**Kick-off: end plate for the 200 x 60 cable tray**

Installers who saw our perforated steel tray to length are left with an open end. Debris gets in, fingers reach the cables, and the sawn edge is exposed. We need a cable tray end plate that closes it. It is a cheap, high-turnover accessory, so cost matters a great deal. Plan for 20,000 a year.

**The tray (fixed)**
- Outside 200 mm wide and 60 mm high; walls up to 1.5 mm thick.
- Each side wall has a row of 7 mm holes at 25 mm pitch, centred 27 mm above the underside of the floor. The saw cut can fall anywhere along the row.
- Fittings are fixed with M6 x 12 round-head bolts and flange nuts (14.2 mm flange), tightened to 5 N m and sold separately.
- On every fitting the range's spring clip needs a 23 x 2.5 mm slot on each side, 16.5 mm from the tray's end and 35 mm above its underside.
- Earth lugs or wall brackets use two M6 screws 176 mm apart, at mid-height of the end.

**Targets**
- Packed, each plate takes at most 360 x 70 x 10 mm and weighs at most 0.3 kg.
- It fits with a spanner and gloved hands. No hand operation needs more than 100 N.
- A 25 N knock anywhere in the carton leaves no lasting bend.
- Once fitted, it takes 150 N from a cable end pushing outwards at its middle without lasting bend.
- No opening left at the closed end admits a 12.5 mm ball.
- Cables must not meet a burr.
- Earth continuity to IEC 61537: at most 50 milliohms across the joint to the tray.
- 20 years indoors in corrosivity class C2.

Processes and suppliers are open.

**Design reasoning**

**What the sawn end demands**

The plate has to reach round the tray to the side walls, because that is where the bolt holes are. It also has to pack only 10 mm thick. Those two needs conflict, and they settle the layout.

Three loads matter: 150 N outwards at mid-span once fitted, a 25 N knock in the carton, and the installer's own hands, limited to 100 N. The saw cut can leave the nearest hole anywhere within a 25 mm pitch, so the fixing must have at least that much travel.

**Ship it straight, fold it on site**

A ready-bent U fits the tray at once, but its arms must reach past a full hole pitch. With 70 mm arms it packs over 70 mm deep against the 10 mm allowed. A flat plate with two loose angle brackets packs well, but adds two pieces and the screws to join them.

I choose one straight piece with a centre panel and two end tabs that the installer folds once through 90 degrees. It is 341 mm long, 63.6 mm high and 8.5 mm deep.

**Flanges for stiffness and location**

A flat 1.2 mm strip fails under the cable push. The moment over a 200 mm span is 150 x 200 / 4 = 7,500 N mm, and the strip's section modulus is 63.6 x 1.2² / 6 = 15.3 mm³, which gives 490 MPa. I take the steel's yield as 280 MPa.

Turning both long edges through 90 degrees raises the modulus to about 48 mm³ at the flange edges, and the stress drops to about 156 MPa.

The flanges also locate the plate. One goes under the tray's floor and the other over its rim, with 63.6 − 2 x 1.2 = 61.2 mm between them for a 60 mm tray. The inside bend radius is 1.5 mm. With the plate centred in height, a square floor edge touches that radius about 0.3 mm before it reaches the panel, which does no harm.

**A fold line that hands can bend**

The flanges would stop any hand fold, so a V-notch of 90 degrees in the blank interrupts each one at each fold line. Its rounded root stops about 0.2 mm short of the flat web, which begins 29.1 mm from mid-height.

Notches alone are not enough. The remaining 58.2 mm of web needs 280 x 58.2 x 1.2² / 4 = 5.9 N m, or 107 N from a thumb 55 mm out. Seven 4 mm holes at 8 mm pitch leave 58.2 − 28 = 30.2 mm of metal in eight bridges. That folds at 3.0 N m, or about 55 N. The solid web beside the holes only starts to yield at 3.9 N m, so the bend stays on the line.

The notch flanks meet at about 101 degrees. This leaves 11 degrees of overbend for springback and then stops the tab. At 90 degrees a gap of about 2.4 mm remains at each mitre.

**Why 1.2 mm sheet**

- **2 mm** weighs about 0.38 kg, over the limit.
- **1.5 mm** folds at 86 N with 280 MPa steel, but passes 100 N once the coil's yield exceeds about 325 MPa.
- **1.0 mm** folds easily but fails the knock. 25 N at the tab's end, 70 mm out, is 1.75 N m, and its bridges start to yield at 1.41 N m.
- **1.2 mm** starts to yield at about 1.9 N m, its zinc left out, and weighs about 0.23 kg.

The material is galvanised steel DX51D with 275 g/m² of zinc, about 19 microns a face. At the upper C2 rate of 0.7 microns a year, 20 years use 14 microns. Paint would insulate the earth joint, so the zinc stays bare. It counts in the 1.2 mm and leaves about 1.16 mm of steel, so the knock needs a yield of 1,750 / (30.2 x 1.16² / 6) = 258 MPa. I order the coil with at least 280 MPa on its certificate. That covers steel down to 1.12 mm, so the order must also bar sheet under 1.16 mm.

**Fitting the tray wherever it was cut**

The fold lines are 201 mm apart. With a 1.5 mm inside radius the folded tabs stand 201 − 3.2 + 3.0 = 200.8 mm apart inside. A tighter 0.5 mm fold still gives 200.4 mm.

Each tab has a 34 x 8 mm bolt slot, centred 46 mm from the fold and 3 mm below mid-height, in line with the tray's holes. An M6 bolt can sit anywhere along 34 − 6 = 28 mm, so a hole at 25 mm pitch always falls within reach. A 30 mm slot would give 24 mm, and only the bolt's 1 mm of play in the wall hole would make up the pitch, with no margin. The 8 mm width allows 1 mm up or down, more than the 0.6 mm by which the plate can sit off centre.

With the bolt at the slot's far end, the nut's flange reaches 67.1 mm from the fold, inside the 70 mm tab.

The clip slot is 23 x 2.5 mm, centred 16.5 mm from the fold and 5 mm above mid-height. A nut beside it would overhang its edge by about 0.35 mm, or up to 1.35 mm with the bolt at the top of its slot. So the bolt slot starts 29 mm from the fold, 1 mm past the clip slot's end. At worst the nut's centre is then √(5.5² + 7²) = 8.9 mm from the centre of the clip slot's rounded end, and they would touch at 7.1 + 1.25 = 8.35 mm. Two 7 mm holes, 176 mm apart in the panel, take the M6 screws for an earth lug or a bracket.

**Stamping from strip as wide as the blank**

Each plate has 20 openings, four notches and two bends. Laser cutting and a press brake would mean 40,000 brake strokes a year for a cheap article. A small die suits this volume better.

The blank is 76.1 mm wide, and I buy the coil slit to that width with its edges deburred. Those edges become the flange edges that cables can touch, and no punch runs along them. Blanks laid across a wide coil would need these edges cut, with a burr to remove.

The plates run end to end. Station one pierces and notches, and makes the 5.8 mm, 45 degree corner cuts that take the points off the flange ends. Station two coins the edges that cables can reach. Station three parts the strip with a 6 mm slug and then wipes both flanges down.

The process asks three things of the shape:
- Openings are wider than the sheet is thick, and the metal between them is at least two thicknesses wide. The tightest web, between the last fold hole and the notch root, is about 3.3 mm.
- Notch roots and bolt-slot corners have a 0.6 mm radius, so that punches do not chip.
- The flange bends run along the grain, hence the 1.5 mm inside radius. The hand folds run across it, the kinder direction.

The panel holes are coined 0.2 mm deep on the cable side, to put the burr below the face. So are the sloping edges of the flanges' notches and end cuts, because cables can reach those on the upper flanges and would meet the burr there. This coining stops about 2 mm from the web, in a corner where a round cable of 5 mm or more cannot touch. It takes a station of its own, which adds to the die's cost.

**Bought parts and order of fitting**

The plate is one piece and contains no bought parts. The bolts and nuts are the range's own.

1. Saw the tray square and deburr it.
2. Fold both tabs towards the flanges.
3. Push the plate over the tray's end.
4. Put a bolt through each wall from inside, smooth head towards the cables, and tighten the nuts.
5. Check earth continuity.

**Check against the brief**

- **Packed size:** met, 341 x 63.6 x 8.5 mm against 360 x 70 x 10 mm.
- **Mass:** met, about 0.23 kg against 0.3 kg.
- **Fit on the tray:** to be tested. The flat faces leave 0.8 mm across and 1.2 mm in height, but a square rim edge would meet the 1.5 mm bend radius and hold the tab about 0.3 mm off the wall until the bolt pulls it in.
- **Bolt reach:** met, 28 mm of travel for a 25 mm pitch.
- **Spanner and gloved hands:** to be tested. Folding takes about 55 N by estimate, but nothing in the plate stops a bolt from turning as its nut is tightened. The range's makers must say how its smooth head is held; if it can't be, the bolt has to change.
- **25 N knock:** to be tested. The sum holds only for coil above about 258 MPa yield at full thickness, and the order asks for 280 MPa and no sheet under 1.16 mm.
- **150 N push:** about 156 MPa estimated in the panel; to be tested. That leaves out the folds: held rigid, each would carry 150 x 200 / 8 = 3.75 N m, about twice what its bridges stand, so their real share has to be worked out before release. The bolts are not the limit: 5 N m gives about 4.2 kN each, and at a friction of 0.15 the pair slips near 1,250 N.
- **12.5 mm ball:** met. The largest opening in the panel is 7 mm, 7.4 mm at its rim, and the mitres leave gaps of about 2.4 mm.
- **M6 screws at 176 mm:** met, two 7 mm holes at that spacing and at mid-height.
- **Clip slot:** cut to size and place, and the nut clears it by at least 0.5 mm at every hole position. To be tested with the clip.
- **Burrs:** to be tested. The punches are reground before their burr passes a tenth of the sheet's thickness, 0.12 mm, which the 0.2 mm coining takes in. The flange edges depend on the coil supplier. Apart from the coined panel holes, notches and end cuts, the other cuts stay as punched, with their burr inside the channel, mostly against the tray or in the mitred corners.
- **Earth joint:** to be tested. The bridges give 30.2 x 1.2 = 36 mm² of steel at each fold.
- **20 years in C2:** met by estimate on the faces; cut edges and folds to be tested.
- **Cost:** not costed. The die, the slit coil and the press time need prices before release.

I accept three trade-offs. The fold is made once, and repeated bending will crack the bridges. Nothing seals. The tabs' upper flanges cover the side rims for about 70 mm from the end, so a tray cover must ride up on them, which is to be tested with the cover. Stopping short would leave the top open to fingers there.

design.py (build123d, millimetres) builds the pieces and their assembly, and ends with product, the parts list, where each made piece names the folder of its shop programs. Its other words: order: each copy with the way it comes from, and how far; show: about six seconds of the product at work; stands: false if it is held, hung or bolted down; mounted: what a wall, door or bench holds; part_of: the larger machine; limbs: a latch, tab or flap that bends as part of its piece; yearly: how many are made in a year; spec: the ratings, loads, sizes and flows of such a product; tools: tool points with their payload.

FILE: design.py
"""End plate for a 200 x 60 cable tray: a straight channel whose two tabs are folded round the tray on site."""
from math import atan2, degrees, pi

from build123d import *


# Channel: its flanges go over the rim and under the floor of a 60 high tray (IEC 61537)
LENGTH = 341
HEIGHT = 63.6
DEPTH = 8.5
THICKNESS = 1.2
BEND_R = 1.5  # the bends run along the strip's grain
PUNCH_R = THICKNESS / 2  # in the notch roots and the bolt slots' corners

# Fold lines
FOLD_SPAN = 201
FOLD_ANGLE = 90  # as fitted, outside the walls of a 200 wide tray
FOLD_HOLE_D = 4
FOLD_HOLE_PITCH = 8
FOLD_HOLE_COUNT = 7
FOLD_X = FOLD_SPAN / 2

# Wide slots: M6 x 12 bolts with flange nuts (EN 1661) clamp and earth the plate; these are sold apart
BOLT_SLOT_LENGTH = 34
BOLT_SLOT_WIDTH = 8
BOLT_SLOT_END_R = 5
BOLT_SLOT_AT = (FOLD_X + 46, -3)  # far enough out for the nuts to clear the clip slot

CLIP_SLOT_LENGTH = 23
CLIP_SLOT_WIDTH = 2.5
CLIP_SLOT_AT = (FOLD_X + 16.5, 5)

PANEL_HOLE_D = 7
PANEL_HOLE_SPAN = 176
COIN_DEPTH = 0.2  # on the cable side, so that the burr lies below the face
PANEL_HOLE_RIM_D = PANEL_HOLE_D + 2 * COIN_DEPTH
PANEL_HOLE_RIM_CONE = 90

# Bends and blank
K_FACTOR = 0.43
BEND_ALLOWANCE = pi / 2 * (BEND_R + K_FACTOR * THICKNESS)
OUTER_R = BEND_R + THICKNESS
WEB_FLAT = HEIGHT - 2 * OUTER_R
FLANGE_FLAT = DEPTH - OUTER_R
FLANGE_REACH = DEPTH - THICKNESS
CORNER_CUT = FLANGE_FLAT  # at 45 degrees on the flanges' outer ends, up to the bend
NOTCH_DEPTH = BEND_ALLOWANCE + FLANGE_FLAT  # a 90 degree V in the blank, down to the web
MITRE_SHUT = int(2 * degrees(atan2(NOTCH_DEPTH, FLANGE_REACH)))  # the fold at which a notch's flanks meet


def bolt_slot():
    """A slot whose ends are shallow arcs."""
    with BuildSketch() as slot:
        SlotOverall(BOLT_SLOT_LENGTH, 2 * BOLT_SLOT_END_R)
        Rectangle(LENGTH, BOLT_SLOT_WIDTH, mode=Mode.INTERSECT)
        fillet(slot.edges().filter_by(Axis.X).vertices(), PUNCH_R)
    return slot.sketch


def mitre_notch():
    """The blank's V as it lies in the bent top flange, about the bend's axis."""
    with BuildPart() as notch:
        mid_bend = Plane.XY.rotated((-45, 0, 0))
        for reach in (BEND_R / 2, OUTER_R + BEND_R / 2):
            with BuildSketch(mid_bend.offset(reach)) as tip:
                Polygon((-BEND_ALLOWANCE, -reach), (BEND_ALLOWANCE, -reach), (0, reach), align=None)
                fillet(tip.vertices().sort_by(Axis.Y)[-1], PUNCH_R)
        loft(ruled=True)
        with BuildSketch():
            Trapezoid(2 * NOTCH_DEPTH, FLANGE_FLAT, 45, align=(Align.CENTER, Align.MAX))
        extrude(amount=OUTER_R)
    return notch.part


def make_end_plate():
    """The origin is the middle of the web's inside face; the flanges point to -y."""
    slot, notch = bolt_slot(), mitre_notch()
    with BuildPart() as plate:
        # Upper right quarter of the channel
        with BuildSketch(Plane.YZ) as section:
            with Locations((-FLANGE_REACH, 0)):
                Rectangle(DEPTH, HEIGHT / 2, align=Align.MIN)
                Rectangle(FLANGE_REACH, HEIGHT / 2 - THICKNESS, align=Align.MIN, mode=Mode.SUBTRACT)
            fillet(section.vertices().group_by(Axis.X)[-2].sort_by(Axis.Y)[-1], BEND_R)
            fillet(section.vertices().group_by(Axis.X)[-1].sort_by(Axis.Y)[-1], OUTER_R)
        extrude(amount=LENGTH / 2)

        # Corner cut and mitre, in both flanges
        with BuildSketch(), Locations((LENGTH / 2, -FLANGE_REACH)):
            RegularPolygon(CORNER_CUT, 4)
        extrude(amount=HEIGHT, mode=Mode.SUBTRACT)
        with Locations((FOLD_X, -BEND_R, WEB_FLAT / 2)):
            add(notch, mode=Mode.SUBTRACT)

        # Their sloping edges, coined on the cable side to just short of the bend
        for x, turn in ((FOLD_X - NOTCH_DEPTH, 45), (FOLD_X + NOTCH_DEPTH, -45), (LENGTH / 2 - CORNER_CUT, 45)):
            with Locations(Location((x, -FLANGE_REACH, HEIGHT / 2 - THICKNESS), (0, 0, turn))):
                Box(2 * FLANGE_REACH, 2 ** 0.5 * COIN_DEPTH, THICKNESS, rotation=(45, 0, 0), mode=Mode.SUBTRACT)
        mirror(about=Plane.XY)

        # Openings in the web
        with BuildSketch(Plane.XZ):
            with Locations((FOLD_X, 0)), GridLocations(0, FOLD_HOLE_PITCH, 1, FOLD_HOLE_COUNT):
                Circle(FOLD_HOLE_D / 2)
            with Locations(BOLT_SLOT_AT):
                add(slot)
            with Locations(CLIP_SLOT_AT):
                SlotOverall(CLIP_SLOT_LENGTH, CLIP_SLOT_WIDTH)
        extrude(amount=-THICKNESS, mode=Mode.SUBTRACT)
        with Locations(Plane.XZ), Locations((PANEL_HOLE_SPAN / 2, 0)):
            CounterSinkHole(PANEL_HOLE_D / 2, PANEL_HOLE_RIM_D / 2, counter_sink_angle=PANEL_HOLE_RIM_CONE)
        mirror(about=Plane.YZ)
    return plate.part


if __name__ == "__main__":
    end_plate = make_end_plate()
    assembly = Compound(children=[
        Location((0, 0, HEIGHT / 2)) * end_plate,  # End plate-1
    ])

product = {
    "name": "Cable tray end plate 200 x 60",
    "yearly": 20000,
    "pieces": {"End plate": {"folder": "end_plate", "material": "galvanised steel DX51D", "finish": "zinc steel"}},
    # The tabs are no springs: the bridges between the fold holes yield once, at 50 to 80 N by hand, and stay bent.
    "limbs": [
        {"name": "left tab", "of": "End plate-1", "at": [-FOLD_X, 0, 0], "axis": [0, 0, 1], "range": [0, MITRE_SHUT],
         "box": [[-LENGTH, -DEPTH, -HEIGHT], [-FOLD_X, DEPTH, HEIGHT]]},
        {"name": "right tab", "of": "End plate-1", "at": [FOLD_X, 0, 0], "axis": [0, 0, -1], "range": [0, MITRE_SHUT],
         "box": [[FOLD_X, -DEPTH, -HEIGHT], [LENGTH, DEPTH, HEIGHT]]},
    ],
    "order": [{"put": ["End plate-1"]}],
    "show": [
        {"move": {"left tab": FOLD_ANGLE}, "seconds": 3},
        {"move": {"right tab": FOLD_ANGLE}, "seconds": 3},
    ],
    "stands": False,
    "mounted": ["End plate-1"],
    "part_of": "cable tray",
    "spec": {
        "size": [LENGTH, DEPTH, HEIGHT],
        "grams": 240,
        "mates": [
            ["End plate-1", "cable tray 200x60"],
            ["End plate-1", f"bolt slot {BOLT_SLOT_WIDTH}x{BOLT_SLOT_LENGTH}"],
            ["End plate-1", f"holes {PANEL_HOLE_SPAN}"],
        ],
        "swap": {"pull": [0, 1, 0], "grip": "End plate-1", "live": False, "tools": True},
    },
}
